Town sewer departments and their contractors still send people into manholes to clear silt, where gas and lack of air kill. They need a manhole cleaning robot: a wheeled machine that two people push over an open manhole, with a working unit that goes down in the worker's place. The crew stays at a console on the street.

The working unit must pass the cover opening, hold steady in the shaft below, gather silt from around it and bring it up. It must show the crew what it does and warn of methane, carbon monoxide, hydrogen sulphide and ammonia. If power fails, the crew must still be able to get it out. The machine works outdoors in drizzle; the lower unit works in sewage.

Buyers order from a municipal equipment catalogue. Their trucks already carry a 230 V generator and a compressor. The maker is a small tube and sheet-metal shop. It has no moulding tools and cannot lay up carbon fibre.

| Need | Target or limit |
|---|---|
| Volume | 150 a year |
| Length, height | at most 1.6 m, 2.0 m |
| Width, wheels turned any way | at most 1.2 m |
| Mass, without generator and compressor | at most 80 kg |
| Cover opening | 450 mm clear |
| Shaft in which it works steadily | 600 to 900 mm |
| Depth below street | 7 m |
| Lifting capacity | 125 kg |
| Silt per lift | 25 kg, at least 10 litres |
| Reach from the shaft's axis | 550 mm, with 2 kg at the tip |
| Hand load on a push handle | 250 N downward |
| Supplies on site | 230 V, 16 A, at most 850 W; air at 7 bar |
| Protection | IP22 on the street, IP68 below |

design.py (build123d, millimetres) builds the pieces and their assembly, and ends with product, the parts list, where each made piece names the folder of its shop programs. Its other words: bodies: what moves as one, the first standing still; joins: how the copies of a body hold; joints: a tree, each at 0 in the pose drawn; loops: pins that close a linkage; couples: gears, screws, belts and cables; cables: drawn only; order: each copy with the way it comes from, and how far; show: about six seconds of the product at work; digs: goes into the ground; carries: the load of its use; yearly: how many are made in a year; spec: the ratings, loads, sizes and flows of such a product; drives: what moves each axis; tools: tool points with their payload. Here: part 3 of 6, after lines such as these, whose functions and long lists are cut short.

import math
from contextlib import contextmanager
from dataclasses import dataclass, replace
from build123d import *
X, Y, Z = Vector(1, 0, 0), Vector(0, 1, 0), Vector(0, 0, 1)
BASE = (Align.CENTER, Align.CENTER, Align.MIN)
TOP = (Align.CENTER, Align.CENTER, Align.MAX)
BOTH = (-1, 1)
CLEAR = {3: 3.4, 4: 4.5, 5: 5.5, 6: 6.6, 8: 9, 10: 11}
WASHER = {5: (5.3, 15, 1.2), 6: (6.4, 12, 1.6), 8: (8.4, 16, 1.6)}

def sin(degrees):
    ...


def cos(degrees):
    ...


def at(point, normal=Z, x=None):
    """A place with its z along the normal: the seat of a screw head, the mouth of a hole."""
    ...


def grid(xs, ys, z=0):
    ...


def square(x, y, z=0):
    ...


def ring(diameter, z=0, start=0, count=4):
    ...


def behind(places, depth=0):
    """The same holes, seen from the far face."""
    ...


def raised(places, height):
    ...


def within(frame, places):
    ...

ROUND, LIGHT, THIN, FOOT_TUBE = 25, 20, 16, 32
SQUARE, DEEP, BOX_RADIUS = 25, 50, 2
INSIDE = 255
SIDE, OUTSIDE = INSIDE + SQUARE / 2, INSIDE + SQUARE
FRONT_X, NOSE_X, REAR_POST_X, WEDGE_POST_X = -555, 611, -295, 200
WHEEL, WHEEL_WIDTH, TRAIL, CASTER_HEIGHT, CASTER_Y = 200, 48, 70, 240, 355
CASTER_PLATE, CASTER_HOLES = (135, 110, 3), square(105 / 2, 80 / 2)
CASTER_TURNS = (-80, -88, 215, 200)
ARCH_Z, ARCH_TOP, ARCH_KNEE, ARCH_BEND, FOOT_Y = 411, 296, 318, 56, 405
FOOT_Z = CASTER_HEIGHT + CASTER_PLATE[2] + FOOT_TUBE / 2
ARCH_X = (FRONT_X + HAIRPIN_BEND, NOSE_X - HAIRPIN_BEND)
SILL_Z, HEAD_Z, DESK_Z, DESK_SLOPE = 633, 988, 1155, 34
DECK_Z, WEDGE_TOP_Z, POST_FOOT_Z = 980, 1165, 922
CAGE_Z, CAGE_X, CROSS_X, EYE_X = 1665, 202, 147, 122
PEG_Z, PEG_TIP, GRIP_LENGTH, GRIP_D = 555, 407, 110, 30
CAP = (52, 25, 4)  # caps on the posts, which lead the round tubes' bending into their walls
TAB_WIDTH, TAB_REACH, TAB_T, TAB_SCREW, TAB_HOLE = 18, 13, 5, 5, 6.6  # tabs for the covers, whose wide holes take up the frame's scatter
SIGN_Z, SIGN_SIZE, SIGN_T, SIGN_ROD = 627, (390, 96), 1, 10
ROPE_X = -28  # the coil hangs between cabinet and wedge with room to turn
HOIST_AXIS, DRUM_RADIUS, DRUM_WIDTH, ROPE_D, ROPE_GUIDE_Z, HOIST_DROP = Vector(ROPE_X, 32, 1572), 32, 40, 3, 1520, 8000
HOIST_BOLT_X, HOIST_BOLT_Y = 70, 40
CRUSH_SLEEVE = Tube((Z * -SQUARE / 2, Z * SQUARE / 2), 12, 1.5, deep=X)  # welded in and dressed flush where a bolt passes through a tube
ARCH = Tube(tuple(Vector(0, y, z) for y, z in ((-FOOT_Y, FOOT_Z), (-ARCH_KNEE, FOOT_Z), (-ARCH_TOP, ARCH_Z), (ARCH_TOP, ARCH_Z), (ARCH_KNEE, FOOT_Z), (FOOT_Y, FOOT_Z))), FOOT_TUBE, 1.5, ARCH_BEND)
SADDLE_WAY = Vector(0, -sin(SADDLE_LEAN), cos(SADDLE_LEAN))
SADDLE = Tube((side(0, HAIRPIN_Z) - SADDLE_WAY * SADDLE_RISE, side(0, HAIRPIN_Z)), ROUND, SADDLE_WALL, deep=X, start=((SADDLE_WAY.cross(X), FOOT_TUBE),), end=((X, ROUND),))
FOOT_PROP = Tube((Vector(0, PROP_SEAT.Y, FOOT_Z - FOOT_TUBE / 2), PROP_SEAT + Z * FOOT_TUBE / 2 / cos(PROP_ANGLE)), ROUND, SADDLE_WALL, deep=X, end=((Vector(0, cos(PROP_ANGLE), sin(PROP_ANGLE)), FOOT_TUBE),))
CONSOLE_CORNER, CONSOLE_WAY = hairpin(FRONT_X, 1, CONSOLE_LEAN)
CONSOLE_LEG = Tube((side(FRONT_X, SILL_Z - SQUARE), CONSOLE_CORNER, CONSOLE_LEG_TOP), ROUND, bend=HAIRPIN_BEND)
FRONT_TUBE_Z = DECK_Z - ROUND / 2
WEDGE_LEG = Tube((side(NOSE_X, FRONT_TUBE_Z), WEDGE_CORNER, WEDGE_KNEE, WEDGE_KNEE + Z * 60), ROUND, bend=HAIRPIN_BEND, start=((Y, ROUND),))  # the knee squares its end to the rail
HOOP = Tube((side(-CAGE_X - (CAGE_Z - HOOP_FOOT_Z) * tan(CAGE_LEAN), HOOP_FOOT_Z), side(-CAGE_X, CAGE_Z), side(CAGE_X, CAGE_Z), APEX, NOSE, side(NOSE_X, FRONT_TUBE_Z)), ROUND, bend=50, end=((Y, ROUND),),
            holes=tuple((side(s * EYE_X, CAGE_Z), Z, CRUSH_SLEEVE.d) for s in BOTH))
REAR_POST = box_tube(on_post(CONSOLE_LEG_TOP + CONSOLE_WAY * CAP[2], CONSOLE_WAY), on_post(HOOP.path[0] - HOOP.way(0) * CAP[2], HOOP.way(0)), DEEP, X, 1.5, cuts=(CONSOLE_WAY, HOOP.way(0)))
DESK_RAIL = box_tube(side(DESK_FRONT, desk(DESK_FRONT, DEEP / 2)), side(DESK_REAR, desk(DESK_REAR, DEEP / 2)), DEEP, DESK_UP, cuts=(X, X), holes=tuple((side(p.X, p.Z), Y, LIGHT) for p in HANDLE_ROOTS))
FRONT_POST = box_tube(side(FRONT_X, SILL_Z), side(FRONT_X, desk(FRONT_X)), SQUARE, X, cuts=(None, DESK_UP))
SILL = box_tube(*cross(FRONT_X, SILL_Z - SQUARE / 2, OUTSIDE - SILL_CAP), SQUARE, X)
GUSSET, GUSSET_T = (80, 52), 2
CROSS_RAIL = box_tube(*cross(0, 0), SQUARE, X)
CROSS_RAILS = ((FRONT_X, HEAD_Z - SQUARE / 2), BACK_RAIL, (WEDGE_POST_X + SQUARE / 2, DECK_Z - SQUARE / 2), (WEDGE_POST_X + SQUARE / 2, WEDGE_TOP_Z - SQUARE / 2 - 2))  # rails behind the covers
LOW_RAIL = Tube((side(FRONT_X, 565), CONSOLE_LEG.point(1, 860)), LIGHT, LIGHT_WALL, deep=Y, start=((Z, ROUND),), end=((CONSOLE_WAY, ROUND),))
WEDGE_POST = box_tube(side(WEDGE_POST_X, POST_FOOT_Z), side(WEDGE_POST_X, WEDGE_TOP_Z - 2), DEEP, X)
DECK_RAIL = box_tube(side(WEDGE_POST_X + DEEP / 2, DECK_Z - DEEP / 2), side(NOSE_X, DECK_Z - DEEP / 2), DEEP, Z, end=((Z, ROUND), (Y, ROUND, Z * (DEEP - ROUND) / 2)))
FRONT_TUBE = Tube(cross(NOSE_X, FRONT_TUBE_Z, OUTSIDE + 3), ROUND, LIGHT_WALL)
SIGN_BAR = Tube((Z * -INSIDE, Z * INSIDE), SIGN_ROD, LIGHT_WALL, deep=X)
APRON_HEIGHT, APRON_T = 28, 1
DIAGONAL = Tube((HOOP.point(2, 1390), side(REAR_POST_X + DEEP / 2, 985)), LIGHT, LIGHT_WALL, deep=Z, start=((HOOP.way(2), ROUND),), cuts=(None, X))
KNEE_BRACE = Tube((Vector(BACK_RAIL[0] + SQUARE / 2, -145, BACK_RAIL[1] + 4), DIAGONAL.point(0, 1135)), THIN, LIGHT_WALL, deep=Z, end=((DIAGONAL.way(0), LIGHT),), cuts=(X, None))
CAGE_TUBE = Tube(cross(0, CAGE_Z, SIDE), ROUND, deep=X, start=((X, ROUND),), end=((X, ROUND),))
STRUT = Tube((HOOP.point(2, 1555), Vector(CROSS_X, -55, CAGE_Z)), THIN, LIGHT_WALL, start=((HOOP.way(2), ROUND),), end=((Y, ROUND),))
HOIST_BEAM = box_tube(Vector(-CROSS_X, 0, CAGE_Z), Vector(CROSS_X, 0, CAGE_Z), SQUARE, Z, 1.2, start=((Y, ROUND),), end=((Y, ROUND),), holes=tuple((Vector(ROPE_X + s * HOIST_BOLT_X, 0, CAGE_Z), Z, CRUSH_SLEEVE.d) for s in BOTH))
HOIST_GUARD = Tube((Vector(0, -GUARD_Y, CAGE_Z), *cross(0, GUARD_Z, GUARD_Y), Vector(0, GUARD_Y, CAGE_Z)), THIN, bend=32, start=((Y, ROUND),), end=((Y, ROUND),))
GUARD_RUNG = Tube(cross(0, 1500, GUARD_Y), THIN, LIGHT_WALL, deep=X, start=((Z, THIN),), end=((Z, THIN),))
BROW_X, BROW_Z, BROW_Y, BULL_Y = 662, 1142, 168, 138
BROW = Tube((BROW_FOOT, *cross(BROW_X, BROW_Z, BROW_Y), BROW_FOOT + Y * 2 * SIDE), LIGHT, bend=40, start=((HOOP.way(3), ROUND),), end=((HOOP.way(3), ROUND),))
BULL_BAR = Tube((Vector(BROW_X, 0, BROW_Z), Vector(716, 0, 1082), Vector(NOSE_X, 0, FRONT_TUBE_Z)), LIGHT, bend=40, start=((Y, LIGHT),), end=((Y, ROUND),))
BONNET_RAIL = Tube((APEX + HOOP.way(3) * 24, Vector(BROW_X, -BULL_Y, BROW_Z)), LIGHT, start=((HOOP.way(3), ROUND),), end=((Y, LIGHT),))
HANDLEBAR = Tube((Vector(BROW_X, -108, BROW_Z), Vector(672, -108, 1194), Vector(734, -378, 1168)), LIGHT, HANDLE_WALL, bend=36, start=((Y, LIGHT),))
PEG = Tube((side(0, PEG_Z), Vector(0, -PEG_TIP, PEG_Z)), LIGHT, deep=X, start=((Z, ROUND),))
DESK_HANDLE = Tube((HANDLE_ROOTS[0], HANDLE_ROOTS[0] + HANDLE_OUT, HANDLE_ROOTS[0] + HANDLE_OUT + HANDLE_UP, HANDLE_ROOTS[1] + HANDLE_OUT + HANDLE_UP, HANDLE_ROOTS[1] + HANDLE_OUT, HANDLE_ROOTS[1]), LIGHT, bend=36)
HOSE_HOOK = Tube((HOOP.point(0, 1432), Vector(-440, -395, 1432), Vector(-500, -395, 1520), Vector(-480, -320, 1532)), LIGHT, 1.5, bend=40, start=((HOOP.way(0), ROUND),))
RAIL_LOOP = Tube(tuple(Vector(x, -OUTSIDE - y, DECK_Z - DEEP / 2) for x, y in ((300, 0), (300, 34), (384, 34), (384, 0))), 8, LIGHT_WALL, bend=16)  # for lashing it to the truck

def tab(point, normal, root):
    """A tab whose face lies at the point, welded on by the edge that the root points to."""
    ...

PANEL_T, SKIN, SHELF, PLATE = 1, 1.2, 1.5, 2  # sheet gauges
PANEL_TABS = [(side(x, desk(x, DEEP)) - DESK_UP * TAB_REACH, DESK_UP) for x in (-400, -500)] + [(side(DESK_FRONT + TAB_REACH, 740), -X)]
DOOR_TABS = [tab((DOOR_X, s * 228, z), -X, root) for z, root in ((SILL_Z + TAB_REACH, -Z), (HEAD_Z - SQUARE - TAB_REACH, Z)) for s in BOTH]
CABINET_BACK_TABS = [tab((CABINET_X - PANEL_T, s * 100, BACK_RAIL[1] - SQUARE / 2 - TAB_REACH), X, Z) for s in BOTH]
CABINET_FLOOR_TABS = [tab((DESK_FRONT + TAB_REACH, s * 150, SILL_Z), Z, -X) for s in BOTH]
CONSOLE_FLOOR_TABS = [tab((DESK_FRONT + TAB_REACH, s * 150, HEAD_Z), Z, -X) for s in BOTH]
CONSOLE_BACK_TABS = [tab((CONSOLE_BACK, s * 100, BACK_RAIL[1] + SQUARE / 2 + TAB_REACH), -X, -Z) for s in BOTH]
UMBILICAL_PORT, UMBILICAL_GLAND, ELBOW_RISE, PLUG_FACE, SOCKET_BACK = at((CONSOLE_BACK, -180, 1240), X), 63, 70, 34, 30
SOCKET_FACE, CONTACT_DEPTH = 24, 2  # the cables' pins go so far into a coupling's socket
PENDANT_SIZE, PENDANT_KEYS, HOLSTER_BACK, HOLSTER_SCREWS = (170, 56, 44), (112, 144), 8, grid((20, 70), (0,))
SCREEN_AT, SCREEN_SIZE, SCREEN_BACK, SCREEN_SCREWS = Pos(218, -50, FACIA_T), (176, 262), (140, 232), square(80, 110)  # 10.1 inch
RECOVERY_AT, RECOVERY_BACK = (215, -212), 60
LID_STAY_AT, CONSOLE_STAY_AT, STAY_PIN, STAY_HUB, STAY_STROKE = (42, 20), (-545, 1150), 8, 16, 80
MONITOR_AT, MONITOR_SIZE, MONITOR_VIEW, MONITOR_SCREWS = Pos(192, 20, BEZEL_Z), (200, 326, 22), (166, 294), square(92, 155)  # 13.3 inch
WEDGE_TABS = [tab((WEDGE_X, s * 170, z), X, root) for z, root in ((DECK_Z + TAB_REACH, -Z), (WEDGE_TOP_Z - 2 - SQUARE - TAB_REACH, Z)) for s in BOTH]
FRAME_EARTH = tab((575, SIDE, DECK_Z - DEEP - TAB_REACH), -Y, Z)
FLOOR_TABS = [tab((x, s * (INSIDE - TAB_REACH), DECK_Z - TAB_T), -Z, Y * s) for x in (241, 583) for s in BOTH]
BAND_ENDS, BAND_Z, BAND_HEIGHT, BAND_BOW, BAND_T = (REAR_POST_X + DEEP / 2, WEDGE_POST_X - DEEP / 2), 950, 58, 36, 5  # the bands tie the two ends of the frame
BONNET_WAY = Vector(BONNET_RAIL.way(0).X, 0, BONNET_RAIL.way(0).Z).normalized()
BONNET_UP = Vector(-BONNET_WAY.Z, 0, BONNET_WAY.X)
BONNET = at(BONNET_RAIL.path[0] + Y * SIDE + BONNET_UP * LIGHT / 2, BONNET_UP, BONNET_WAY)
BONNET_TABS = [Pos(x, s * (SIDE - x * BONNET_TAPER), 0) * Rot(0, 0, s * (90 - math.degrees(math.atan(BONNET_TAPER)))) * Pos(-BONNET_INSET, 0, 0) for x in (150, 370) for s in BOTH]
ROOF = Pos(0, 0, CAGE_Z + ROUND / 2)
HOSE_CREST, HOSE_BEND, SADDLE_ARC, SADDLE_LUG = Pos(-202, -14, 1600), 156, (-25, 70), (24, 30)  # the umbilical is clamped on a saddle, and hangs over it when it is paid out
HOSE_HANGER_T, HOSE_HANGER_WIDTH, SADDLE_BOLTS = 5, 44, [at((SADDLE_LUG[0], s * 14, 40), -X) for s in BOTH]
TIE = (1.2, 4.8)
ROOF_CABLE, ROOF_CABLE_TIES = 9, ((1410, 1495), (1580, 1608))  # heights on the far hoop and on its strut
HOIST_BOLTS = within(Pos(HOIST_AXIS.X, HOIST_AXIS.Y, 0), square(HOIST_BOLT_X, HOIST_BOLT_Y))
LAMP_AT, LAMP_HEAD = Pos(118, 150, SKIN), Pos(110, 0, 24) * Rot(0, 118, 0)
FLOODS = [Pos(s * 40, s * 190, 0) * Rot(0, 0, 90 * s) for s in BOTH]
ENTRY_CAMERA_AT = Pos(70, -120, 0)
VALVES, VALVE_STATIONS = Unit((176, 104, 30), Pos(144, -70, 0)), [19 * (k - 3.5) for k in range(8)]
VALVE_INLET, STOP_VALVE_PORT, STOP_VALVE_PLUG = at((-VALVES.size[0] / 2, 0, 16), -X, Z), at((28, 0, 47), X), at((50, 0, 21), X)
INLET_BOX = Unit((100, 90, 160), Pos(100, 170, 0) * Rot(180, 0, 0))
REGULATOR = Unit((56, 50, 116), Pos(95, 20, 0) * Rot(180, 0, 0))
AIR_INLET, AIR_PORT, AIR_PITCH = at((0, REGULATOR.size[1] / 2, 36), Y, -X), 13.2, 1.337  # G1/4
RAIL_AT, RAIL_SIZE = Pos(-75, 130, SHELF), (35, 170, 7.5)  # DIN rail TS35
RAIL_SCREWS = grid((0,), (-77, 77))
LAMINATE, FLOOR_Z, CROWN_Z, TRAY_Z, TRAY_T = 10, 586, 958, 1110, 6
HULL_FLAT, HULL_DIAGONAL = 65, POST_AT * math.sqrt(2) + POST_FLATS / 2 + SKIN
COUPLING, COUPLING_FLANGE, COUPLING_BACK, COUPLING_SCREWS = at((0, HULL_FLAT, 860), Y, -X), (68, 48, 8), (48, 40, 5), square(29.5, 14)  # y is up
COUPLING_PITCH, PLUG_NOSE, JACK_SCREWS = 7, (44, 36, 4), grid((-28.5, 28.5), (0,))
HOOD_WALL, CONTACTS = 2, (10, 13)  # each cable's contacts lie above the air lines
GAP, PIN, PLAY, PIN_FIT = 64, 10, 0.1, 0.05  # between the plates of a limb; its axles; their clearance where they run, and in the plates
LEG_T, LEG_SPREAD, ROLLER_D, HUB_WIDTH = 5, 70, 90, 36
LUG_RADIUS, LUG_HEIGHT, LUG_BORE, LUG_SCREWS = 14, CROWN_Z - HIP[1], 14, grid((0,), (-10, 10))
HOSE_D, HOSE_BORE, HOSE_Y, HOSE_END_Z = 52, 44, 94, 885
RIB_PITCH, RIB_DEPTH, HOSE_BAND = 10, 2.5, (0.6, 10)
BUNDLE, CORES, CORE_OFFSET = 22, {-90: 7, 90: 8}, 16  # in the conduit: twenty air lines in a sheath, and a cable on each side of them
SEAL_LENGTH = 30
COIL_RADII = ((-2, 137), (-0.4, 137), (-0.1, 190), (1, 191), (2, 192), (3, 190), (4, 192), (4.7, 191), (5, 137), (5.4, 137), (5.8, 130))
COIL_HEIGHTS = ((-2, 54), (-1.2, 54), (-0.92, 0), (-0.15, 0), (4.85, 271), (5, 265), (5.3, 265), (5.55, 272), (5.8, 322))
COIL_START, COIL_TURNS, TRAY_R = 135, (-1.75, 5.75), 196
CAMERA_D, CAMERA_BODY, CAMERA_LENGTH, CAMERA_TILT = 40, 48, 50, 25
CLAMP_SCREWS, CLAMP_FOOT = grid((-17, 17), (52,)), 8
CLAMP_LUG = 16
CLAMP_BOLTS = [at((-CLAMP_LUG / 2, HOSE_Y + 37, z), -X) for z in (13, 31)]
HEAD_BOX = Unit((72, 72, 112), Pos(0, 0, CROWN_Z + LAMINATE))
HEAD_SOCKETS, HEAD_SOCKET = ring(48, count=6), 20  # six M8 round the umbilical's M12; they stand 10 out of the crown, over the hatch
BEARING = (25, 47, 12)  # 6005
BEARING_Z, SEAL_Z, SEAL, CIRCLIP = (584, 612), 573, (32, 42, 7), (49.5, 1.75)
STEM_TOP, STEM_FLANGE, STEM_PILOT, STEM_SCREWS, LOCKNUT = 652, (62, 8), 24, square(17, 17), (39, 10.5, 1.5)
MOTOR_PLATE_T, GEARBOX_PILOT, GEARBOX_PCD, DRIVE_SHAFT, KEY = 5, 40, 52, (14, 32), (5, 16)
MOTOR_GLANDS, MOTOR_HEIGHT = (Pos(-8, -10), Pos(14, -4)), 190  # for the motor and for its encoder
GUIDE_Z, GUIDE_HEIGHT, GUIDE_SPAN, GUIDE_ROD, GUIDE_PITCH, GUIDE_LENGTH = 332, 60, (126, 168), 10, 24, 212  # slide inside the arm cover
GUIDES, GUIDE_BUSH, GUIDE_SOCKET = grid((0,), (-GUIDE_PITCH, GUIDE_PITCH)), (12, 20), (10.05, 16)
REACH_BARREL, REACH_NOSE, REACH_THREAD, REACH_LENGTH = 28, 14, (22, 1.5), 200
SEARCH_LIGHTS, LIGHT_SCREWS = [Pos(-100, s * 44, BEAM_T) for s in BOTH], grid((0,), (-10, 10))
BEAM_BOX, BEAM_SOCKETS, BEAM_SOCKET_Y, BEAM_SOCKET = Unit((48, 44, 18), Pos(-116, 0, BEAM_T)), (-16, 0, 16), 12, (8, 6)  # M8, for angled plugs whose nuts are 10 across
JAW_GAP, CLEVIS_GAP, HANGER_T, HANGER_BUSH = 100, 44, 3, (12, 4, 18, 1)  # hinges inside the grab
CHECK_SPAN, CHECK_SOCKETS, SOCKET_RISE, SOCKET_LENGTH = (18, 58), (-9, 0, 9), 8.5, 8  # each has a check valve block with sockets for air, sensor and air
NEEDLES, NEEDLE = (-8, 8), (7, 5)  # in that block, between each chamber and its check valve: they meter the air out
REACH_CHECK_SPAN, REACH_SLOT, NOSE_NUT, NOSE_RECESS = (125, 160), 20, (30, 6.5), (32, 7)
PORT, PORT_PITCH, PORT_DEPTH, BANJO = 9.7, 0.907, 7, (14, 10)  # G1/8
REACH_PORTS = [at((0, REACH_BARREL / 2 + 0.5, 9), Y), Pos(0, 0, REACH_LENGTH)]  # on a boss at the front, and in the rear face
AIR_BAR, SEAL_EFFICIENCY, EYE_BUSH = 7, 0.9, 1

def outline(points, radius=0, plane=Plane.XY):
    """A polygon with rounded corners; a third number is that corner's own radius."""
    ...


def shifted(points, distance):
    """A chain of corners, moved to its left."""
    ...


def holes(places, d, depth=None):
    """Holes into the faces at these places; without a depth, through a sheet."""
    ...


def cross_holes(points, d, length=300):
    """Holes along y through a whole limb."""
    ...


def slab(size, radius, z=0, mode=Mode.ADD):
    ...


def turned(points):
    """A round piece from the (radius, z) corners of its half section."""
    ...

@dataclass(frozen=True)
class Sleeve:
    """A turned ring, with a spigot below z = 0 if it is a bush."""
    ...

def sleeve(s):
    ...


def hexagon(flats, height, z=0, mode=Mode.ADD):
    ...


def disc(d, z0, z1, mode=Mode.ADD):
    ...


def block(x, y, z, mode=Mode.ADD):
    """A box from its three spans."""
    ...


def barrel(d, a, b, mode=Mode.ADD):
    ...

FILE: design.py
def make_caster_fork():
    with BuildPart() as fork:
        axle, half = WHEEL / 2 - CASTER_HEIGHT, WHEEL_WIDTH / 2 + 4
        disc(84, -19, -10.1)
        extrude(outline([(-42, -19), (62, -19), (TRAIL + 14, -45, 20), (TRAIL + 17, axle - 17, 14), (TRAIL - 12, axle - 17, 14), (-42, -36, 10)], plane=Plane.XZ), amount=half + 3, both=True)
        block((-50, 120), (-half, half), (-170, -22), Mode.SUBTRACT)
        extrude(outline([(55, -19), (118, -19), (128, -28), (150, -32), (150, -40), (112, -38), (55, -32)], 2, Plane.XZ), amount=half + 3, both=True)  # brake pedal
        disc(20.2, -25, -9, Mode.SUBTRACT)
        barrel(12, (TRAIL, -half, axle), (TRAIL, half, axle))
        for s in BOTH:
            barrel(19, (TRAIL, s * (half + 3), axle), (TRAIL, s * (half + 10), axle))
    return fork.part


def make_caster_hub():
    return turned([(6.1, -27.8), (16, -27.8), (24, -20), (58, -17), (58, 17), (24, 20), (16, 27.8), (6.1, 27.8)])


def make_caster_rim():
    return turned([(58, -22), (63, -22), (63, 22), (58, 22)])


def make_caster_tyre():
    half = WHEEL_WIDTH / 2
    return turned([(63, 3 - half), (74, -half), (WHEEL / 2, -half, 14), (WHEEL / 2, half, 14), (74, half), (63, half - 3)])


def make_hoist():
    with BuildPart() as hoist:
        top, inner, outer = CAGE_Z - SQUARE / 2 - HOIST_AXIS.Z, DRUM_WIDTH / 2 + 4, DRUM_WIDTH / 2 + 10
        block((-92, 92), (-56, 56), (top - 18, top))
        for x in ((-outer, -inner), (inner, outer)):
            block(x, (-56, 56), (-56, top - 18))
        barrel(122, (outer, 0, 0), (96, 0, 0))  # gearbox
        barrel(108, (96, 0, 0), (196, 0, 0))  # motor
        with Locations(*[Rot(30 * k + 15, 0, 0) * Pos(146, 0, 54) for k in range(12)]):
            Box(92, 3, 7)
        barrel(116, (196, 0, 0), (232, 0, 0))  # brake and fan
        fillet(hoist.edges().filter_by(GeomType.CIRCLE).sort_by(Axis.X)[-1], 12)
        barrel(26, (218, 0, 0), (232, 0, 0), Mode.SUBTRACT)  # a socket wrench winds it by the motor's shaft, while the lever holds the brake off
        with BuildSketch(Plane.YZ.offset(218)):
            RegularPolygon(13 / 2, 6, major_radius=False)
        extrude(amount=12)
        barrel(8, (206, 0, 50), (206, 0, 92))
        block((-128, -outer), (-48, 48), (-50, 50))  # capacitor, geared limit switches and depth encoder
        barrel(16, (-inner, 0, 0), (inner, 0, 0))
        for s in BOTH:  # rope guide
            y, z = s * (ROPE_D / 2 + 3.5) - HOIST_AXIS.Y, ROPE_GUIDE_Z - HOIST_AXIS.Z
            barrel(6, (-outer, y, z), (outer, y, z))
        holes(square(HOIST_BOLT_X, HOIST_BOLT_Y, top), 8, 16)
    return hoist.part


def make_hoist_drum():
    pack, inner, outer = DRUM_RADIUS - ROPE_D / 2, DRUM_WIDTH / 2, DRUM_WIDTH / 2 + 3.8
    return turned([(8.1, -outer), (48, -outer), (48, -inner), (pack, -inner), (pack, inner), (48, inner), (48, outer), (8.1, outer)])


def make_pendant():
    with BuildPart() as pendant:
        length, width, depth = PENDANT_SIZE
        block((0, length), (-width / 2, width / 2), (HOLSTER_BACK, HOLSTER_BACK + depth))
        fillet(pendant.edges().filter_by(Axis.X), 8)
        barrel(16, *[(length + x, 0, HOLSTER_BACK + depth / 2) for x in (0, 18)])
    return pendant.part


def make_pendant_key():
    return turned([(0, 0), (13, 0), (13, 7, 3), (0, 7)])


def make_holster():
    with BuildPart() as holster:
        (_, width, depth), wall, length = PENDANT_SIZE, 3, 90
        block((-wall, length), (-width / 2 - wall, width / 2 + wall), (0, HOLSTER_BACK + depth + wall))
        fillet(holster.edges().filter_by(Axis.X), 8)
        with BuildSketch(Plane.YZ), Locations((0, HOLSTER_BACK + depth / 2)):
            RectangleRounded(width + 0.1, depth + 0.1, 8)
        extrude(amount=length, mode=Mode.SUBTRACT)
        holes(behind(HOLSTER_SCREWS), 4, 7.5)
    return holster.part


def make_work_lamp():
    with BuildPart() as lamp:
        block((-14, 60), (-14, 14), (0, 12))
        block((52, 82), (-14, 14), (0, 44))
        with Locations(LAMP_HEAD):
            add(turned([(0, -42), (22, -40), (44, -22), (52, -4), (52, 3), (46, 3), (46, 0), (0, 0)]))
        holes([Rot(180, 0, 0)], 5, 10)
    return lamp.part


def make_work_lamp_lens():
    return turned([(0, 0), (46, 0), (46, 3), (30, 7), (0, 9)])


def make_floodlight():
    with BuildPart() as flood:
        block((-10, 10), (-46, 46), (-12, 0))
        for s in BOTH:
            block((-10, 10), (s * 44 - 2, s * 44 + 2), (-62, -12))
        with Locations(Pos(0, 0, -58) * Rot(0, -35, 0)):
            Box(84, 86, 26)
            with Locations(*grid((0,), range(-30, 31, 12), 16)):
                Box(70, 3, 8)
            with Locations((0, 0, -13)):
                Box(66, 68, 4, mode=Mode.SUBTRACT)
        holes([Pos()], 5, 10)
    return flood.part


def make_camera():
    with BuildPart() as camera:
        with BuildSketch():
            RectangleRounded(CAMERA_BODY, CAMERA_BODY, 8)
        extrude(amount=12 - CAMERA_LENGTH)
        disc(CAMERA_D, -CAMERA_LENGTH, 0)
        disc(CAMERA_D - 6, -CAMERA_LENGTH, 2 - CAMERA_LENGTH, Mode.SUBTRACT)
        disc(14, -CAMERA_LENGTH, 2 - CAMERA_LENGTH)
        holes([Pos()], 5, 10)
    return camera.part


def casing(unit):
    """The plain case of a bought unit, with its four threads."""
    with BuildSketch() as sketch:
        RectangleRounded(*unit.size[:2], 3)
    extrude(sketch.sketch, amount=unit.size[2])
    holes(behind(unit.feet), 4, 10)


def make_electric_unit(unit):
    with BuildPart() as box:
        casing(unit)
        length, width, height = unit.size
        block((length / 2 - 14, length / 2 - 2), (8 - width / 2, width / 2 - 8), (height, height + 8))  # terminals
        with Locations(*grid((-10,), range(12 - width // 2, width // 2 - 11, 10), height)):
            Box(length - 44, 4, 4, mode=Mode.SUBTRACT)
    return box.part


def make_valve_island():
    with BuildPart() as island:
        casing(VALVES)
        height = VALVES.size[2]
        for x in VALVE_STATIONS:
            block((x - 9, x + 9), (-28, 28), (height, height + 30))
            block((x - 8, x + 8), (-52, 52), (height + 4, height + 26))
            for y in (-10, 10):
                barrel(9, (x, y, height + 30), (x, y, height + 42))
        holes([VALVE_INLET], AIR_PORT, 12)
    return island.part


def make_stop_valve():
    """In the island's inlet. Without current it shuts off the air, and vents the island and the recovery valve."""
    with BuildPart() as valve:
        disc(AIR_PORT, -10, 0)
        hexagon(17, 4)
        block((-14, 14), (-15, 15), (4, 58))
        block((14, STOP_VALVE_PLUG.position.X), (-11, 11), (8, 34))  # coil
        with Locations(STOP_VALVE_PORT):
            Cylinder(7, 14, align=TOP)
        barrel(12, (0, -15, 21), (0, -36, 21))  # silencer
    return valve.part


def make_inlet_box():
    with BuildPart() as box:
        casing(INLET_BOX)
        disc(20, 0, 12, Mode.SUBTRACT)
    return box.part


def make_breaker():
    """Its lever lies under a smoked flap on the inlet's box."""
    with BuildPart() as flap:
        with BuildSketch():
            RectangleRounded(56, 46, 4)
        extrude(amount=6)
    return flap.part


def make_mains_inlet():
    with BuildPart() as inlet:
        Box(66, 66, 6, align=BASE)
        disc(56, 6, 44)
        disc(44, 12, 44, Mode.SUBTRACT)
        with Locations(*ring(17.5, 12, 90, 3)):
            Cylinder(2.8, 28, align=BASE)
        with Locations(*square(26, 26, 6)):  # the flange's screws
            Cylinder(3.5, 2, align=BASE)
    return inlet.part


def make_inlet_cap():
    with BuildPart() as cap:
        add(turned([(28, 34), (30.5, 34), (30.5, 47, 2), (0, 49), (0, 44), (28, 44)]))
        block((-10, 10), (-38, -29), (40, 45))  # finger tab
    return cap.part


def make_regulator():
    with BuildPart() as regulator:
        casing(REGULATOR)
        disc(10, REGULATOR.size[2], REGULATOR.size[2] + 12)  # drain
        barrel(36, (28, 0, 90), (44, 0, 90))  # gauge
        barrel(13, (0, -25, 36), (0, -40, 36))  # outlet
        holes([AIR_INLET], AIR_PORT, 12)
    return regulator.part


def make_dump_valve():
    """On the regulator's inlet. A quarter turn of its knob shuts off the compressor and vents the machine; a padlock keeps it so."""
    with BuildPart() as valve:
        disc(AIR_PORT, -10, 0)
        block((-22, 22), (-24, 24), (0, 44))
        barrel(30, (0, 24, 22), (0, 36, 22))
        block((-4, 4), (36, 48), (7, 37))
        barrel(6, (-4, 42, 22), (4, 42, 22), Mode.SUBTRACT)
        disc(12, 44, 68)  # plug for the compressor's hose
    return valve.part


def make_din_rail():
    with BuildPart() as rail:
        half, height = RAIL_SIZE[0] / 2, RAIL_SIZE[2]
        top = [(-half, height - 1), (-13.5, height - 1), (-13.5, 0), (13.5, 0), (13.5, height - 1), (half, height - 1)]
        extrude(outline(top + shifted(top, 1)[::-1], plane=Plane.XZ), amount=RAIL_SIZE[1] / 2, both=True)
        holes(RAIL_SCREWS, CLEAR[4])
    return rail.part


def make_rail_module(width):
    with BuildPart() as module:
        half, height = RAIL_SIZE[0] / 2, RAIL_SIZE[2]
        extrude(outline([(-42, 3), (0.6 - half, 3), (0.6 - half, height - 1), (-half, height - 1), (-half, height), (half, height), (half, height - 1), (half - 0.6, height - 1), (half - 0.6, 3), (42, 3), (42, 50), (22, 50),
                         (22, 74), (-22, 74), (-22, 50), (-42, 50)], plane=Plane.XZ), amount=width / 2, both=True)
    return module.part


def make_touch_screen():
    with BuildPart() as screen:
        Box(*SCREEN_SIZE, 8, align=BASE)
        Box(*SCREEN_BACK, 28, align=TOP)
        block((-65, 65), (-110, 110), (7, 8), Mode.SUBTRACT)
        holes(behind(SCREEN_SCREWS), 4, 7)
    return screen.part


def make_monitor():
    with BuildPart() as monitor:
        Box(*MONITOR_SIZE, align=TOP)
        holes(MONITOR_SCREWS, 4, 9)
    return monitor.part


def make_push_button():
    return turned([(0, -40), (10, -40), (10, -14), (11, -14), (11, 0), (14.5, 0), (14.5, 7), (11.5, 7), (11.5, 11, 2), (0, 11)])


def make_recovery_valve():
    """Its key comes out only at 0. At I a contact closes; at II, against a spring, the air valve opens as well."""
    with BuildPart() as lock:
        add(turned([(0, -RECOVERY_BACK), (10, -RECOVERY_BACK), (10, -14), (11, -14), (11, 0), (14.5, 0), (14.5, 7), (9, 7), (9, 12, 1), (0, 12)]))
        block((-4, 4), (-1, 1), (2, 12), Mode.SUBTRACT)
    return lock.part


def make_stop_button():
    return turned([(0, -40), (10, -40), (10, -14), (11, -14), (11, 0), (14.5, 0), (14.5, 10), (9, 10), (9, 16), (20, 16), (20, 26, 6), (0, 28)])


def make_lid_handle():
    with BuildPart() as handle:
        extrude(outline([(-48, 0), (-48, 22, 8), (48, 22, 8), (48, 0), (33, 0), (33, 14, 4), (-33, 14, 4), (-33, 0)], plane=Plane.YZ), amount=7, both=True)
        holes(behind(grid((0,), (-40, 40))), 4, 10)
    return handle.part


def stay_eye():
    barrel(14, (0, 0.7 - STAY_HUB, 0), (0, -0.7, 0))
    cross_holes([(0, 0)], STAY_PIN + 2 * EYE_BUSH)


def make_eye_bush(pin, width, y=0):
    with BuildPart() as bush:
        barrel(pin + 2 * EYE_BUSH, (0, y - width / 2, 0), (0, y + width / 2, 0))
        cross_holes([(0, 0)], pin + PLAY)
    return bush.part


def make_stay_tube():
    with BuildPart() as tube:
        barrel(7, (0, -11, 4.5), (0, -11, 20))
        barrel(14, (0, -11, 18), (0, -11, 150))
        barrel(6.1, (0, -11, 30), (0, -11, 150), Mode.SUBTRACT)
        stay_eye()
    return tube.part


def make_stay_rod():
    with BuildPart() as rod:
        barrel(6, (0, -11, -4.5), (0, -11, -150))
        stay_eye()
    return rod.part


def ram_eye(ram):
    barrel(2.2 * ram.pin, (0, -ram.eye / 2, 0), (0, ram.eye / 2, 0))


def check_block(r, z0, z1, sense, saddle=0):
    """Two pilot check valves on the side of a barrel, with their bleed buttons, three sockets at one end and two needles at the other."""
    block((-14, 14), (r - saddle, r + 13), (z0, z1))
    barrel(7, *[(x, r + 6.5, (z0 + z1) / 2) for x in (-16, 16)])
    heel, mouth = (z0, z1)[::sense]
    for x in CHECK_SOCKETS:
        barrel(8, *[(x, r + SOCKET_RISE, mouth + z) for z in (0, sense * SOCKET_LENGTH)])
    for x in NEEDLES:
        barrel(NEEDLE[0], *[(x, r + SOCKET_RISE, heel - z) for z in (0, sense * NEEDLE[1])])


def make_ram_barrel(ram):
    with BuildPart() as body:
        end, r = ram.shut - ram.stroke, ram.outside / 2
        ram_eye(ram)
        block((-ram.pin, ram.pin), (-ram.eye / 2, ram.eye / 2), (0, 16))
        add(turned([(0, 16), (r, 16, 1), (r, 36), (r - 1, 36), (r - 1, end - 22), (r, end - 22), (r, end, 1), (ram.rod, end), (ram.rod, end + 16),
                    (ram.rod / 2 + 0.05, end + 16), (ram.rod / 2 + 0.05, 22), (0, 22)]))
        check_block(r, *CHECK_SPAN, 1, 1.5)
        for z in (26, end - 12):  # ports, and the tube from the block to the front one
            barrel(9, (0, r - 2, z), (0, r + 5, z))
        barrel(5, (0, r + 1, CHECK_SPAN[1]), (0, r + 1, end - 12))
        block((5, 11), (r - 5, r + 3), (CHECK_SPAN[0] + 20, end - 24))  # stroke sensor
        cross_holes([(0, 0)], ram.pin + 2 * EYE_BUSH)
    return body.part


def make_ram_rod(ram):
    with BuildPart() as rod:
        ram_eye(ram)
        disc(min(1.5 * ram.pin, ram.eye - 1), -40, -ram.pin)
        hexagon(1.6 * ram.pin, 5, -45)
        disc(ram.rod, 30 - ram.shut, -45)
        cross_holes([(0, 0)], ram.pin + 2 * EYE_BUSH)
    return rod.part


def make_reach_barrel():
    with BuildPart() as body:
        disc(REACH_THREAD[0], -REACH_NOSE, 0)
        disc(REACH_BARREL, 0, REACH_LENGTH)
        with Locations(REACH_PORTS[0]):
            Cylinder(BANJO[0] / 2, 6, align=TOP)
        disc(GUIDE_ROD + 0.1, -REACH_NOSE, REACH_LENGTH - 10, Mode.SUBTRACT)
        holes(REACH_PORTS, PORT, PORT_DEPTH)
        holes(REACH_PORTS, 4, PORT_DEPTH + 5)
    return body.part


def make_nose_nut():
    """It is tightened from the face, by its four slots."""
    with BuildPart() as nut:
        add(sleeve(Sleeve(REACH_THREAD[0], *NOSE_NUT)))
        with Locations(*ring(NOSE_NUT[0])):
            Box(4, 4, NOSE_NUT[1], align=BASE, mode=Mode.SUBTRACT)
    return nut.part


def make_banjo_bolt():
    with BuildPart() as bolt:
        disc(PORT, 1 - BANJO[1] - PORT_DEPTH, 0)
        hexagon(BANJO[0], 4)
        disc(4, 1 - BANJO[1] - PORT_DEPTH, -3, Mode.SUBTRACT)
        barrel(3, *[(x, 0, -BANJO[1] / 2) for x in (-PORT, PORT)], Mode.SUBTRACT)
    return bolt.part


def pipe(d, *points):
    with BuildLine() as line:
        FilletPolyline(*points, radius=2 * d)
    with BuildSketch(Plane(line.line @ 0, z_dir=line.line % 0)) as section:
        Circle(d / 2)
    sweep(section.sketch, path=line.line)


def make_reach_valve():
    """It slides down the barrel until each of its two pipes has its banjo, with bonded seals, on a port."""
    with BuildPart() as valve:
        r, (z0, z1), (front, rear) = REACH_BARREL / 2, REACH_CHECK_SPAN, (p.position for p in raised(REACH_PORTS, BANJO[1] / 2))
        check_block(r, z0, z1, -1, 7)
        disc(REACH_BARREL + 2, z0 + 11, z1 - 11)  # band
        pipe(4, front, front + Z * 50, (0, r + 2.2, 80), (0, r + 2.2, z0 + 1))
        beside = Vector(-sin(45), cos(45)) * (r + 2.2)
        pipe(4, rear, rear + beside, beside + Z * (z1 - 1))
        with Locations(*REACH_PORTS):
            Cylinder(BANJO[0] / 2, BANJO[1], align=BASE)
        holes(raised(REACH_PORTS, BANJO[1]), PORT + 0.3, BANJO[1])
        barrel(6, *[((r + 3.1) * sin(45), (r + 3.1) * cos(45), z) for z in (GUIDE_HEIGHT - REACH_NOSE + 2, REACH_LENGTH - 2)])  # stroke sensor
        disc(REACH_BARREL, 0, REACH_LENGTH, Mode.SUBTRACT)
    return valve.part


def make_reach_rod():
    with BuildPart() as rod:
        disc(GUIDE_ROD, -14, REACH_LENGTH)
    return rod.part


def make_guide_bush():
    return sleeve(Sleeve(GUIDE_ROD + PLAY, *GUIDE_BUSH))


def make_hanger_bush():
    d, length, flange, t = HANGER_BUSH
    return sleeve(Sleeve(PIN + PLAY, flange, t, d, length))


def make_roller_hub():
    half = HUB_WIDTH / 2
    return turned([(LUG_BORE / 2, -half), (16, -half), (18, 3 - half), (26, 3 - half), (28, -half), (28, half), (26, half - 3), (18, half - 3), (16, half), (LUG_BORE / 2, half)])


def make_roller_tyre():
    with BuildPart() as roller:
        r, half = ROLLER_D / 2, HUB_WIDTH / 2
        add(turned([(28, -half), (r, -half, 9), (r, half, 9), (28, half)]))
        with Locations(*[Rot(0, 0, 22.5 * k + 11 * (s > 0)) * Pos(r, 0, s * 11) for k in range(16) for s in BOTH]):
            Box(12, 4, 18, mode=Mode.SUBTRACT)
    return roller.part


def make_bearing_inner():
    return sleeve(Sleeve(BEARING[0], 32, BEARING[2]))


def make_bearing_outer():
    return sleeve(Sleeve(32.1, BEARING[1], BEARING[2]))


def make_shaft_seal():
    return sleeve(Sleeve(*SEAL))


def make_circlip():
    with BuildPart() as clip:
        add(sleeve(Sleeve(42, *CIRCLIP)))
        for s in BOTH:  # lugs
            barrel(6, (19.5, s * 9, 0), (19.5, s * 9, CIRCLIP[1]))
        block((0, 30), (-6, 6), (0, 2), Mode.SUBTRACT)
    return clip.part


def make_stem_nut():
    with BuildPart() as nut:
        d, height, _ = LOCKNUT
        add(turned([(BEARING[0] / 2, 0), (15.8, 0), (d / 2, 2), (d / 2, height), (BEARING[0] / 2, height)]))
        with Locations(*ring(d, height / 2)):
            Box(4, 5, height, mode=Mode.SUBTRACT)
    return nut.part


def make_slew_motor():
    with BuildPart() as motor:
        disc(GEARBOX_PILOT, -3, 0)
        disc(60, 0, 58)  # two planetary stages
        with BuildSketch(Plane.XY.offset(58)):
            RectangleRounded(57, 57, 6)
        extrude(amount=104)
        disc(52, 162, MOTOR_HEIGHT - 10)  # encoder
        with Locations(*raised(MOTOR_GLANDS, MOTOR_HEIGHT - 10)):
            Cylinder(6, 10, align=BASE)
        disc(17.1, -3, 20, Mode.SUBTRACT)
        disc(24.2, 8, 20, Mode.SUBTRACT)
        holes(behind(ring(GEARBOX_PCD, start=45)), 5, 10)
    return motor.part


def make_slew_shaft():
    with BuildPart() as shaft:
        disc(24, 8.1, 19.9)  # planet carrier
        disc(17, -4, 8.1)
        disc(DRIVE_SHAFT[0], -DRIVE_SHAFT[1], -4)
        block((4, 9), (-KEY[0] / 2, KEY[0] / 2), (2 - DRIVE_SHAFT[1], 2 - DRIVE_SHAFT[1] + KEY[1]))
    return shaft.part


def make_beam_box():
    """Six sockets on top for the sensors; three in front for its own cable and the search lights."""
    with BuildPart() as box:
        casing(BEAM_BOX)
        (length, _, height), (d, rise) = BEAM_BOX.size, BEAM_SOCKET
        with Locations(*grid(BEAM_SOCKETS, (-BEAM_SOCKET_Y, BEAM_SOCKET_Y), height)):
            Cylinder(d / 2, rise, align=BASE)
        for y in BEAM_SOCKETS:
            barrel(d, (length / 2 - 2, y, height - 6), (length / 2 + rise, y, height - 6))
    return box.part


def make_head_box():
    with BuildPart() as box:
        casing(HEAD_BOX)
        disc(12, -HEAD_SOCKET, 0)
        with Locations(*HEAD_SOCKETS):
            Cylinder(4, HEAD_SOCKET, align=TOP)
        for turn in range(0, 360, 90):  # sintered caps of the gas sensors
            with Locations(Rot(0, 0, turn) * at((36, 0, 92), X)):
                Cylinder(9, 6, align=BASE)
    return box.part


def make_search_light():
    with BuildPart() as light:
        Box(30, 36, 19, align=BASE)
        fillet(light.edges().filter_by(Axis.Y), 3)
        holes(behind(LIGHT_SCREWS), 4, 10)
    return light.part


def make_hose_clamp():
    with BuildPart() as clamp:
        with Locations((0, HOSE_Y, 0)):
            Cylinder(HOSE_D / 2 + 4, 44, align=BASE)
        block((-25, 25), (43, HOSE_Y - 12), (0, CLAMP_FOOT))
        extrude(outline([(43, CLAMP_FOOT), (HOSE_Y - 27, CLAMP_FOOT), (HOSE_Y - 27, 40)], plane=Plane.YZ), amount=5, both=True)
        block((-CLAMP_LUG / 2, CLAMP_LUG / 2), (HOSE_Y + 26, HOSE_Y + 44), (4, 40))
        holes(CLAMP_BOLTS, CLEAR[5], CLAMP_LUG)
        holes([Pos(0, HOSE_Y, 44)], HOSE_D, 44)
        holes(raised(CLAMP_SCREWS, CLAMP_FOOT), CLEAR[6], CLAMP_FOOT)
    return clamp.part


def make_hose_saddle():
    """A trough that keeps the conduit's bend at three diameters, with a clamp at its crest."""
    with BuildPart() as saddle:
        r, axis = HOSE_D / 2, Axis((0, 0, -HOSE_BEND), -X)
        trough = [(-r - 1, 10 - r), (-r - 1, -r), (r + 1, -r), (r + 1, 10 - r)]
        revolve(outline(trough + shifted(trough, -2.5)[::-1], plane=Plane.XZ).rotate(axis, SADDLE_ARC[0]), axis, SADDLE_ARC[1] - SADDLE_ARC[0])
        barrel(HOSE_D + 7, (0, -14, 0), (0, 14, 0))
        block(SADDLE_LUG, (-HOSE_HANGER_WIDTH / 2, HOSE_HANGER_WIDTH / 2), (0, 50))
        barrel(HOSE_D + 0.2, *[(0, s * HOSE_HANGER_WIDTH, 0) for s in BOTH], Mode.SUBTRACT)
        holes(SADDLE_BOLTS, CLEAR[6], SADDLE_LUG[1] - SADDLE_LUG[0])
    return saddle.part


def make_cable_tie(tube):
    """A figure of eight round a tube and the roof cable."""
    with BuildPart() as tie:
        with BuildSketch():
            for grow, mode in ((TIE[0], Mode.ADD), (0, Mode.SUBTRACT)):
                Circle(tube / 2 + grow, mode=mode)
                with Locations(((tube + ROOF_CABLE) / 2 + TIE[0], 0)):
                    Circle(ROOF_CABLE / 2 + grow, mode=mode)
        extrude(amount=TIE[1] / 2, both=True)
    return tie.part


def coil_point(turn):
    """The umbilical's centre line, so many turns up the stack."""
    def read(table, ease):
        (t0, a), (t1, b) = next(span for span in zip(table, table[1:]) if turn <= span[1][0])
        return a + (b - a) * ease((turn - t0) / (t1 - t0))
    radius, angle = read(COIL_RADII, lambda u: (1 - cos(180 * u)) / 2), COIL_START + 360 * turn
    return Vector(radius * cos(angle), radius * sin(angle), TRAY_Z + TRAY_T + HOSE_D / 2 + read(COIL_HEIGHTS, float))


def untwisted(points, ways, seam=X):
    """Sections along a line, each turned as little as it can be from the one before."""
    for point, way in zip(points, ways):
        seam -= way * seam.dot(way)
        yield Plane(point, x_dir=seam, z_dir=way)


def hose_sections():
    """From the diving unit up through the coil, one at each rib and each groove."""
    tail = [(0, HOSE_Y, z) for z in range(HOSE_END_Z, 1030, 20)] + [(0, 90, 1075), (-8, 83, 1130), (-38, 74, 1176), (-88, 48, 1198), (-124, -8, 1198)]
    coil = [coil_point(k / 16) for k in range(round(16 * COIL_TURNS[0]), round(16 * COIL_TURNS[1]) + 1)]
    path = Edge.make_spline(tail + coil, tangents=[Z, coil[-1] - coil[-2]])
    count = 4 * round(path.length / RIB_PITCH / 2)
    stations = [k / count for k in range(count + 1)]
    return list(untwisted([path @ u for u in stations], [path % u for u in stations]))


HOSE_SECTIONS = hose_sections()


def make_umbilical():
    """A ribbed skin and a smooth bore, closed by a ring at each end."""
    with BuildPart() as conduit:
        skin = loft([Face(Wire.make_circle(HOSE_D / 2 - RIB_DEPTH * (k % 2), plane)) for k, plane in enumerate(HOSE_SECTIONS)], ruled=True, clean=False, mode=Mode.PRIVATE)
        bore = loft([Face(Wire.make_circle(HOSE_BORE / 2, plane)) for plane in HOSE_SECTIONS[::4]], ruled=True, clean=False, mode=Mode.PRIVATE)
        walls = (skin.faces() + bore.faces()).filter_by(GeomType.PLANE, reverse=True)
        ends = [Face(Wire.make_circle(HOSE_D / 2, plane), [Wire.make_circle(HOSE_BORE / 2, plane)]) for plane in (HOSE_SECTIONS[0], HOSE_SECTIONS[-1])]
        add(Solid(Shell([*walls, *ends])), clean=False)
    return conduit.part


def make_umbilical_seal():
    """The tail of the hull's plug. The bundle and both cables are potted in; a band tie squeezes the conduit onto it."""
    with BuildPart() as seal:
        disc(HOSE_BORE + 1, 0, SEAL_LENGTH)
        holes([Pos(0, 0, SEAL_LENGTH)], BUNDLE, SEAL_LENGTH)
        for turn, d in CORES.items():
            holes([Pos(CORE_OFFSET * sin(turn), 0, SEAL_LENGTH)], d, SEAL_LENGTH)
    return seal.part


def make_hull_socket():
    """Its back has a nipple for each air line and two potted tails, for the slew motor and the head box."""
    with BuildPart() as socket:
        slab(COUPLING_FLANGE, 3)
        slab(COUPLING_BACK, 4, -COUPLING_BACK[2])
        slab((PLUG_NOSE[0] + 0.2, PLUG_NOSE[1] + 0.2, PLUG_NOSE[2]), 4, COUPLING_FLANGE[2] - PLUG_NOSE[2], Mode.SUBTRACT)
        holes(behind(COUPLING_SCREWS), 4, COUPLING_FLANGE[2])
        holes(raised(JACK_SCREWS, COUPLING_FLANGE[2]), 4, COUPLING_FLANGE[2])
    return socket.part

def make_hull_plug():
    """A hood, in which lines and cables turn down from the conduit to the nipples and contacts in its nose."""
    with BuildPart() as plug:
        (width, height, face), top, axis = COUPLING_FLANGE, HOSE_END_Z - COUPLING.position.Z, HOSE_Y - HULL_FLAT
        slab((width, height, CLAMP_FOOT), 3, face)
        slab(PLUG_NOSE, 4, face - PLUG_NOSE[2])
        for wall, mode in ((0, Mode.ADD), (HOOD_WALL, Mode.SUBTRACT)):
            low, high, back = wall - height / 2, top - wall, axis + HOSE_D / 2 - wall
            extrude(outline([(low, face + wall), (high, face + wall), (high, back), (low, back, 30 - wall)], plane=Plane.YZ), amount=HOSE_D / 2 - 2 - wall, both=True, mode=mode)
        holes([at((0, top, axis), Y)], HOSE_BORE - 2 * HOOD_WALL, HOOD_WALL)
        holes([Pos(s * CONTACTS[0], CONTACTS[1], face + CLAMP_FOOT) for s in BOTH], max(CORES.values()), CLAMP_FOOT + PLUG_NOSE[2])
        holes(raised(JACK_SCREWS, face + CLAMP_FOOT), CLEAR[4], CLAMP_FOOT)
    return plug.part


def make_hose_band():
    with BuildPart() as band:
        Cylinder(HOSE_D / 2 + HOSE_BAND[0], HOSE_BAND[1])
        Cylinder(HOSE_D / 2, HOSE_BAND[1], mode=Mode.SUBTRACT)
    return band.part


def make_umbilical_socket():
    """Its air ports and contacts are potted in, so no gas passes from the conduit into the console."""
    with BuildPart() as socket:
        disc(56, -SOCKET_BACK, -14)
        disc(UMBILICAL_GLAND, -14, 0)
        hexagon(72, 6)
        disc(60, 6, SOCKET_FACE)
    return socket.part


def make_umbilical_fitting():
    with BuildPart() as fitting:
        disc(76, 6, PLUG_FACE)  # ring nut
        disc(60.1, 6, SOCKET_FACE, Mode.SUBTRACT)
        disc(HOSE_BORE, SOCKET_FACE, PLUG_FACE, Mode.SUBTRACT)
        with BuildLine() as line:
            FilletPolyline((0, 0, PLUG_FACE), (0, 0, ELBOW_RISE), (56, 0, ELBOW_RISE), radius=34)
        with BuildSketch(Plane.XY.offset(PLUG_FACE)):
            Circle(30)
            Circle(HOSE_BORE / 2, mode=Mode.SUBTRACT)
        sweep(path=line.line)
    return fitting.part


# ---- Assembly, step by step. Every screw without a lock nut goes in with medium threadlocker.
PLACES, BODIES, JOINS, ORDER, JOINTS, LOOPS = {}, {"stand": []}, [], [], [], []
open_groups = [ORDER]


def listed(vector):
    return [round(v, 9) + 0 for v in vector]


def way_of(place, local=Z):
    return (place * Pos(local)).position - place.position


def step(names, way, travel, **more):
    entry = {"put": names, **more}
    if isinstance(way, list):
        entry["path"] = [listed(move) for move in way]
    elif way is not None:
        entry.update({"from": listed(way.normalized()), "travel": travel})
    open_groups[-1].append(entry)


def copy(piece, place, body="stand", **joins):
    """Places one copy; each keyword is a kind of join, with the copies that it is joined to."""
    PLACES.setdefault(piece, []).append(place)
    name = f"{piece}-{len(PLACES[piece])}"
    BODIES.setdefault(body, []).append(name)
    JOINS.extend([name, other, kind] for kind, others in joins.items() for other in ([others] if isinstance(others, str) else others))
    return name


def put(piece, place, way=None, travel=60, body="stand", **joins):
    name = copy(piece, place, body, **joins)
    step([name], way, travel)
    return name


def fit(piece, places, travel=30, body="stand", sense=1, **joins):
    """Screws, nuts and bushes, each along its own axis."""
    batches = {}
    for place in places:
        batches.setdefault(tuple(listed(way_of(place) * sense)), []).append(copy(piece, place, body, **joins))
    for way, names in batches.items():
        step(names, Vector(way), travel)
    return sum(batches.values(), [])


def fit_washered(piece, d, places, body, travel=30):
    """Screws and nuts that bear on laminate or thin sheet."""
    fit(f"Washer M{d}", places, travel, body)
    fit(piece, raised(places, WASHER[d][2]), travel, body)


@contextmanager
def group(name, way=None, travel=100):
    """What is built on the bench, and then goes in as one."""
    steps = []
    open_groups.append(steps)
    yield
    open_groups.pop()
    open_groups[-1].append({"group": name, "steps": steps})
    step([f"@{name}"], way, travel)


def joint(name, kind, on, place, axis, span=None, moves=None, **more):
    JOINTS.append({"name": name, "type": kind, "on": on, "moves": moves or name, "at": listed(place.position), "axis": listed(axis), **({"range": list(span)} if span else {}), **more})


def on(frame, point, y=0):
    return frame * Pos(point[0], y, point[1])


def across(s):
    return Pos(0, (s + 1) * SIDE, 0)


def caps(post, s, end, normal, sense):
    return across(s) * at(post.path[end], normal * sense, X - normal * normal.X)


def weld_tabs(places, to, piece="Tab"):
    """Each tab comes up to its tube edge first."""
    return [put(piece, p, -way_of(p, X), 20, weld=to[k * len(to) // len(places)]) for k, p in enumerate(places)]


def weld_sleeves(places, tube):
    fit("Crush sleeve", [p * CRUSH_SLEEVE.place for p in places], 40, weld=tube)


def hand(s):
    return "Right" if s < 0 else "Left"


def handed(tube, s):
    return (tube if s < 0 else tube.mirrored()).place


def wedge_side_frame(s, front_tube):
    leg = put("Wedge leg", across(s) * WEDGE_LEG.place, -Z, weld=front_tube)
    rail = put("Deck rail", across(s) * DECK_RAIL.place, -X, 200, weld=leg)
    corner = put("Wedge post", across(s) * WEDGE_POST.place, -X, weld=rail)
    put("Post cap", Pos((DEEP - CAP[0]) / 2, 0, 0) * caps(WEDGE_POST, s, 1, Z, 1), Z, weld=corner)
    put("Lifting peg", Pos(NOSE_X, 0, 0) * Rot(0, 0, 90 + 90 * s) * PEG.place, Y * s, weld=leg)
    put("Rail loop", handed(RAIL_LOOP, s), Y * s, weld=rail)
    return leg, rail, corner


def console_side_frame(s):
    leg = put("Console leg", across(s) * CONSOLE_LEG.place)
    put("Low rail", across(s) * LOW_RAIL.place, Z, 400, weld=leg)
    put("Lifting peg", Pos(FRONT_X, 0, 0) * Rot(0, 0, 90 + 90 * s) * PEG.place, Y * s, weld=leg)
    foot = put("Post cap", caps(REAR_POST, s, 0, CONSOLE_WAY, -1), CONSOLE_WAY, weld=leg)
    rear = put("Rear post", across(s) * REAR_POST.place, Z, weld=foot)
    cap = put("Post cap", caps(REAR_POST, s, 1, HOOP.way(0), 1), Z, weld=rear)
    hoop = put("Side hoop", across(s) * HOOP.place, Z, weld=cap)
    weld_sleeves(grid((-EYE_X, EYE_X), (s * SIDE,), CAGE_Z), hoop)
    put("Diagonal", across(s) * DIAGONAL.place, HOOP.way(2), 80, weld=[hoop, rear])
    rail = put("Desk rail", across(s) * DESK_RAIL.place, -X, weld=rear)
    front = put("Front post", across(s) * FRONT_POST.place, -X, weld=rail)
    put("Desk handle", (DESK_HANDLE if s < 0 else replace(DESK_HANDLE.mirrored(), path=DESK_HANDLE.mirrored().path[::-1])).place, Y * s, weld=rail)
    return leg, rear, hoop, rail, front


def cross_rail(k, way, travel, to):
    return put("Cross rail", Pos(CROSS_RAILS[k][0], 0, CROSS_RAILS[k][1]) * CROSS_RAIL.place, way, travel, weld=to)


def strut(end, s):
    """The struts of the cage stand crosswise in pairs."""
    return f"{hand(s * end)} strut", Rot(0, 0, 90 - 90 * end) * handed(STRUT, s * end)


def weld_frame():
    """The frame is MIG welded in a jig, and powder coated as one."""
    near = console_side_frame(-1)
    hoop = near[2]
    front_tube = put("Front tube", FRONT_TUBE.place, Y, 600, weld=hoop)
    bull_bars = [put("Bull bar", Pos(0, s * BULL_Y, 0) * BULL_BAR.place, Vector(1, 0, 1), weld=front_tube) for s in BOTH]
    sill = put("Sill", SILL.place, -X, weld=[near[0], near[4]])
    head, back = cross_rail(0, Y, 60, near[4]), cross_rail(1, Y, 60, near[1])
    struts = [put(*strut(end, -1), Y, weld=hoop) for end in BOTH]
    cage = [put("Cage tube", Pos(end * CROSS_X, 0, 0) * CAGE_TUBE.place, Y, 260, weld=[hoop, s]) for end, s in zip(BOTH, struts)]
    for s in BOTH:
        y = HOIST_AXIS.Y + s * HOIST_BOLT_Y
        weld_sleeves(grid((ROPE_X - HOIST_BOLT_X, ROPE_X + HOIST_BOLT_X), (y,), CAGE_Z), put("Hoist beam", Pos(0, y, 0) * HOIST_BEAM.place, Y, 320, weld=cage))
    for end, tube in zip(BOTH, cage):
        with group(f"hoist guard {end + 1}", -Z, 60):
            guard = put("Hoist guard", Pos(end * CROSS_X, 0, 0) * HOIST_GUARD.place, weld=tube)
            put("Guard rung", Pos(end * CROSS_X, 0, 0) * GUARD_RUNG.place, Z, 200, weld=guard)
    struts = [put(*strut(end, 1), Vector(end, 1, -1), weld=tube) for end, tube in zip(BOTH, cage)]
    brow = put("Brow bar", BROW.place, [HOOP.way(3) * -30, Y * 40, Z * 60], weld=[hoop, *bull_bars])
    bonnet_rails = [put("Right bonnet rail", BONNET_RAIL.place, [Y * 60, BONNET_WAY * -30, BONNET_UP * 60], weld=[hoop, brow]), put("Left bonnet rail", handed(BONNET_RAIL, 1), -BONNET_WAY, weld=brow)]
    with group("far side frame", Y, 200):
        far = console_side_frame(1)
    console_legs, rear_posts, _, desk_rails, front_posts = zip(near, far)
    JOINS.extend([far[2], other, "weld"] for other in (*cage, *struts, brow, bonnet_rails[1]))
    JOINS.extend([a, b, "weld"] for a, b in ((sill, far[0]), (sill, far[4]), (head, far[4]), (back, far[1]), (front_tube, far[2])))
    legs, decks, wedge_posts = zip(*[wedge_side_frame(s, front_tube) for s in BOTH])
    rails = [cross_rail(k, X, 60, wedge_posts) for k in (2, 3)]
    put("Skid", Pos(), -X, weld=rails)
    put("Apron", at((NOSE_X - APRON_T / 2, 0, DECK_Z - ROUND - APRON_HEIGHT / 2), X, Y), X, weld=[front_tube, *legs])
    rods = [put("Sign rod", at((NOSE_X, 0, SIGN_Z + s * (SIGN_SIZE[1] + SIGN_ROD) / 2), Y) * SIGN_BAR.place, X, weld=legs) for s in BOTH]
    put("Sign", at((NOSE_X - SIGN_T / 2, 0, SIGN_Z), X, Y), X, weld=rods)
    for s in BOTH:
        put(f"{hand(s)} handlebar", handed(HANDLEBAR, s), Z, weld=brow)
    for k, (s, leg, front) in enumerate(zip(BOTH, console_legs, front_posts), 1):
        fit("Sill cap", [at((FRONT_X, s * SILL.path[1].Y, SILL.path[0].Z), Y * s, X)], weld=[sill, leg, front])
        put("Gusset", at((FRONT_X - s * GUSSET_T / 2, s * INSIDE, SILL_Z - SQUARE), X * s, Y * -s), -X, weld=[sill, leg])
        put(f"{hand(s)} knee brace", handed(KNEE_BRACE, s), Vector(0, -s, 1.3), weld=[back, f"Diagonal-{k}"])
    put("Hose hook", HOSE_HOOK.place, HOSE_HOOK.way(0), weld=hoop)
    for x, above in zip(ARCH_X, (console_legs, legs)):
        ends = [Pos(x, 0, 0) * Rot(0, 0, 90 + 90 * s) for s in BOTH]
        saddles = [put("Saddle", end * SADDLE.place, -way_of(end, SADDLE_WAY), weld=leg) for end, leg in zip(ends, above)]
        arch = put("Foot arch", Pos(x, 0, 0) * ARCH.place, -Z, weld=saddles)
        for s, end in zip(BOTH, ends):
            prop = put("Foot prop", end * FOOT_PROP.place, -Z, weld=arch)
            put("Caster plate", Pos(x, s * CASTER_Y, CASTER_HEIGHT), -Z, weld=[arch, prop])
    weld_tabs(DOOR_TABS, [sill, head])
    weld_tabs(CABINET_FLOOR_TABS, [sill])
    weld_tabs(CABINET_BACK_TABS, [back])
    weld_tabs(CONSOLE_FLOOR_TABS, [head])
    weld_tabs(CONSOLE_BACK_TABS, [back])
    weld_tabs(WEDGE_TABS, rails, "Plain tab")
    weld_tabs(FLOOR_TABS + [FRAME_EARTH], [*decks, *decks, decks[1]])
    weld_tabs(within(BONNET, BONNET_TABS), bonnet_rails * 2)
    for k, s in enumerate(BOTH):
        weld_tabs(panel_tabs(s), [desk_rails[k], desk_rails[k], front_posts[k]])
        weld_tabs(band_tabs(s), [rear_posts[k], wedge_posts[k]], "Pin tab")


def panel_tabs(s):
    return [tab((p.X, s * OUTSIDE, p.Z), Y * s, root) for p, root in PANEL_TABS]


def band_tabs(s):
    return [tab((x - way * TAB_REACH, s * OUTSIDE, BAND_Z), Y * s, X * way) for x, way in zip(BAND_ENDS, BOTH)]


def fit_casters():
    for k, (x, s) in enumerate((x, s) for x in ARCH_X for s in BOTH):
        foot = Pos(x, s * CASTER_Y, CASTER_HEIGHT)
        fork = foot * Rot(0, 0, CASTER_TURNS[k])
        axle = fork * Pos(TRAIL, 0, WHEEL / 2 - CASTER_HEIGHT) * Rot(90, 0, 0)
        swivel, wheel = f"caster {k + 1}", f"wheel {k + 1}"
        step([copy("Caster top", foot), copy("Caster fork", fork, swivel), *[copy(f"Caster {part}", axle, wheel) for part in ("hub", "rim", "tyre")]], -Z, 40)
        for hole in CASTER_HOLES:
            put("Lock nut M10", foot * behind([hole], 4)[0], hole.position)
        fit("Bolt M10x20", within(foot, raised(CASTER_HOLES, CASTER_PLATE[2])))
        joint(swivel, "hinge", "stand", foot, Z)
        joint(wheel, "hinge", swivel, axle, way_of(axle), holds_by=[f"Caster fork-{k + 1}", f"Caster hub-{k + 1}"])  # with its pedal down
        fit("Foot plug", [at((x, s * FOOT_Y, FOOT_Z), Y * s)], press=f"Foot arch-{k // 2 + 1}")
    for k, place in enumerate(PLACES["Lifting peg"], 1):
        fit("Grip", [place * Pos(PEG.corners()[-1])], GRIP_LENGTH + 10, press=f"Lifting peg-{k}")
    for s in BOTH:
        bar = HANDLEBAR if s < 0 else HANDLEBAR.mirrored()
        fit("Grip", [at(bar.path[-1], bar.way(1))], GRIP_LENGTH + 10, press=f"{hand(s)} handlebar-1")
        fit("Tube plug", [at((NOSE_X, s * FRONT_TUBE.path[1].Y, FRONT_TUBE_Z), Y * s)], press="Front tube-1")
    eyes = square(EYE_X, SIDE, CAGE_Z + ROUND / 2)
    fit("Eye bolt M8", eyes, 45)
    fit("Lock nut M8", behind(eyes, ROUND))


def cable_ties():
    """The roof cable goes up inside the far hoop and along under its rear strut, outside the umbilical's way."""
    hoop, stay = HOOP.mirrored(), replace(STRUT, path=tuple(Vector(-p.X, -p.Y, p.Z) for p in STRUT.path))
    for piece, name, tube, toward, heights in zip(("Hoop tie", "Strut tie"), ("Side hoop-2", "Right strut-2"), (hoop, stay), (-Y, -Z), ROOF_CABLE_TIES):
        way = tube.way(0)
        yield from ((piece, name, at(tube.point(0, z), way, toward - way * toward.dot(way))) for z in heights)


def fit_hoist():
    with group("roof", Z):
        put("Roof", ROOF)
        lamp = copy("Work lamp", ROOF * LAMP_AT)
        step([lamp, copy("Work lamp lens", ROOF * LAMP_AT * LAMP_HEAD)], Z, 40)
        fit("Cap screw M5x10", within(ROOF, behind([LAMP_AT], SKIN)))
        fit("Floodlight", within(ROOF, FLOODS), sense=-1)
        fit("Camera", [ROOF * ENTRY_CAMERA_AT], sense=-1)
        fit("Cap screw M5x10", within(ROOF, raised(FLOODS + [ENTRY_CAMERA_AT], SKIN)))
    step([copy("Hoist", Pos(HOIST_AXIS)), copy("Hoist drum", at(HOIST_AXIS, X), "drum")], [Z * -2, Y * -HOIST_AXIS.Y, X * 420], 0)
    fit_washered("Bolt M8x40", 8, within(ROOF, raised(HOIST_BOLTS[2:], SKIN)), "stand", 45)
    with group("hose hanger", [Z * 2, X * -160]):
        put("Hose hanger", ROOF)
        put("Hose saddle", HOSE_CREST, -X)
        fit("Cap screw M6x20", within(HOSE_CREST, SADDLE_BOLTS))
        fit("Lock nut M6", within(HOSE_CREST, behind(SADDLE_BOLTS, SADDLE_LUG[1] - SADDLE_LUG[0] + HOSE_HANGER_T)))
    fit_washered("Bolt M8x45", 8, within(ROOF, raised(HOIST_BOLTS[:2], SKIN + HOSE_HANGER_T)), "stand", 50)
    step([copy(piece, place, tie=tube) for piece, tube, place in cable_ties()], None, 0, in_place="tied")
    joint("drum", "hinge", "stand", Pos(HOIST_AXIS), X)
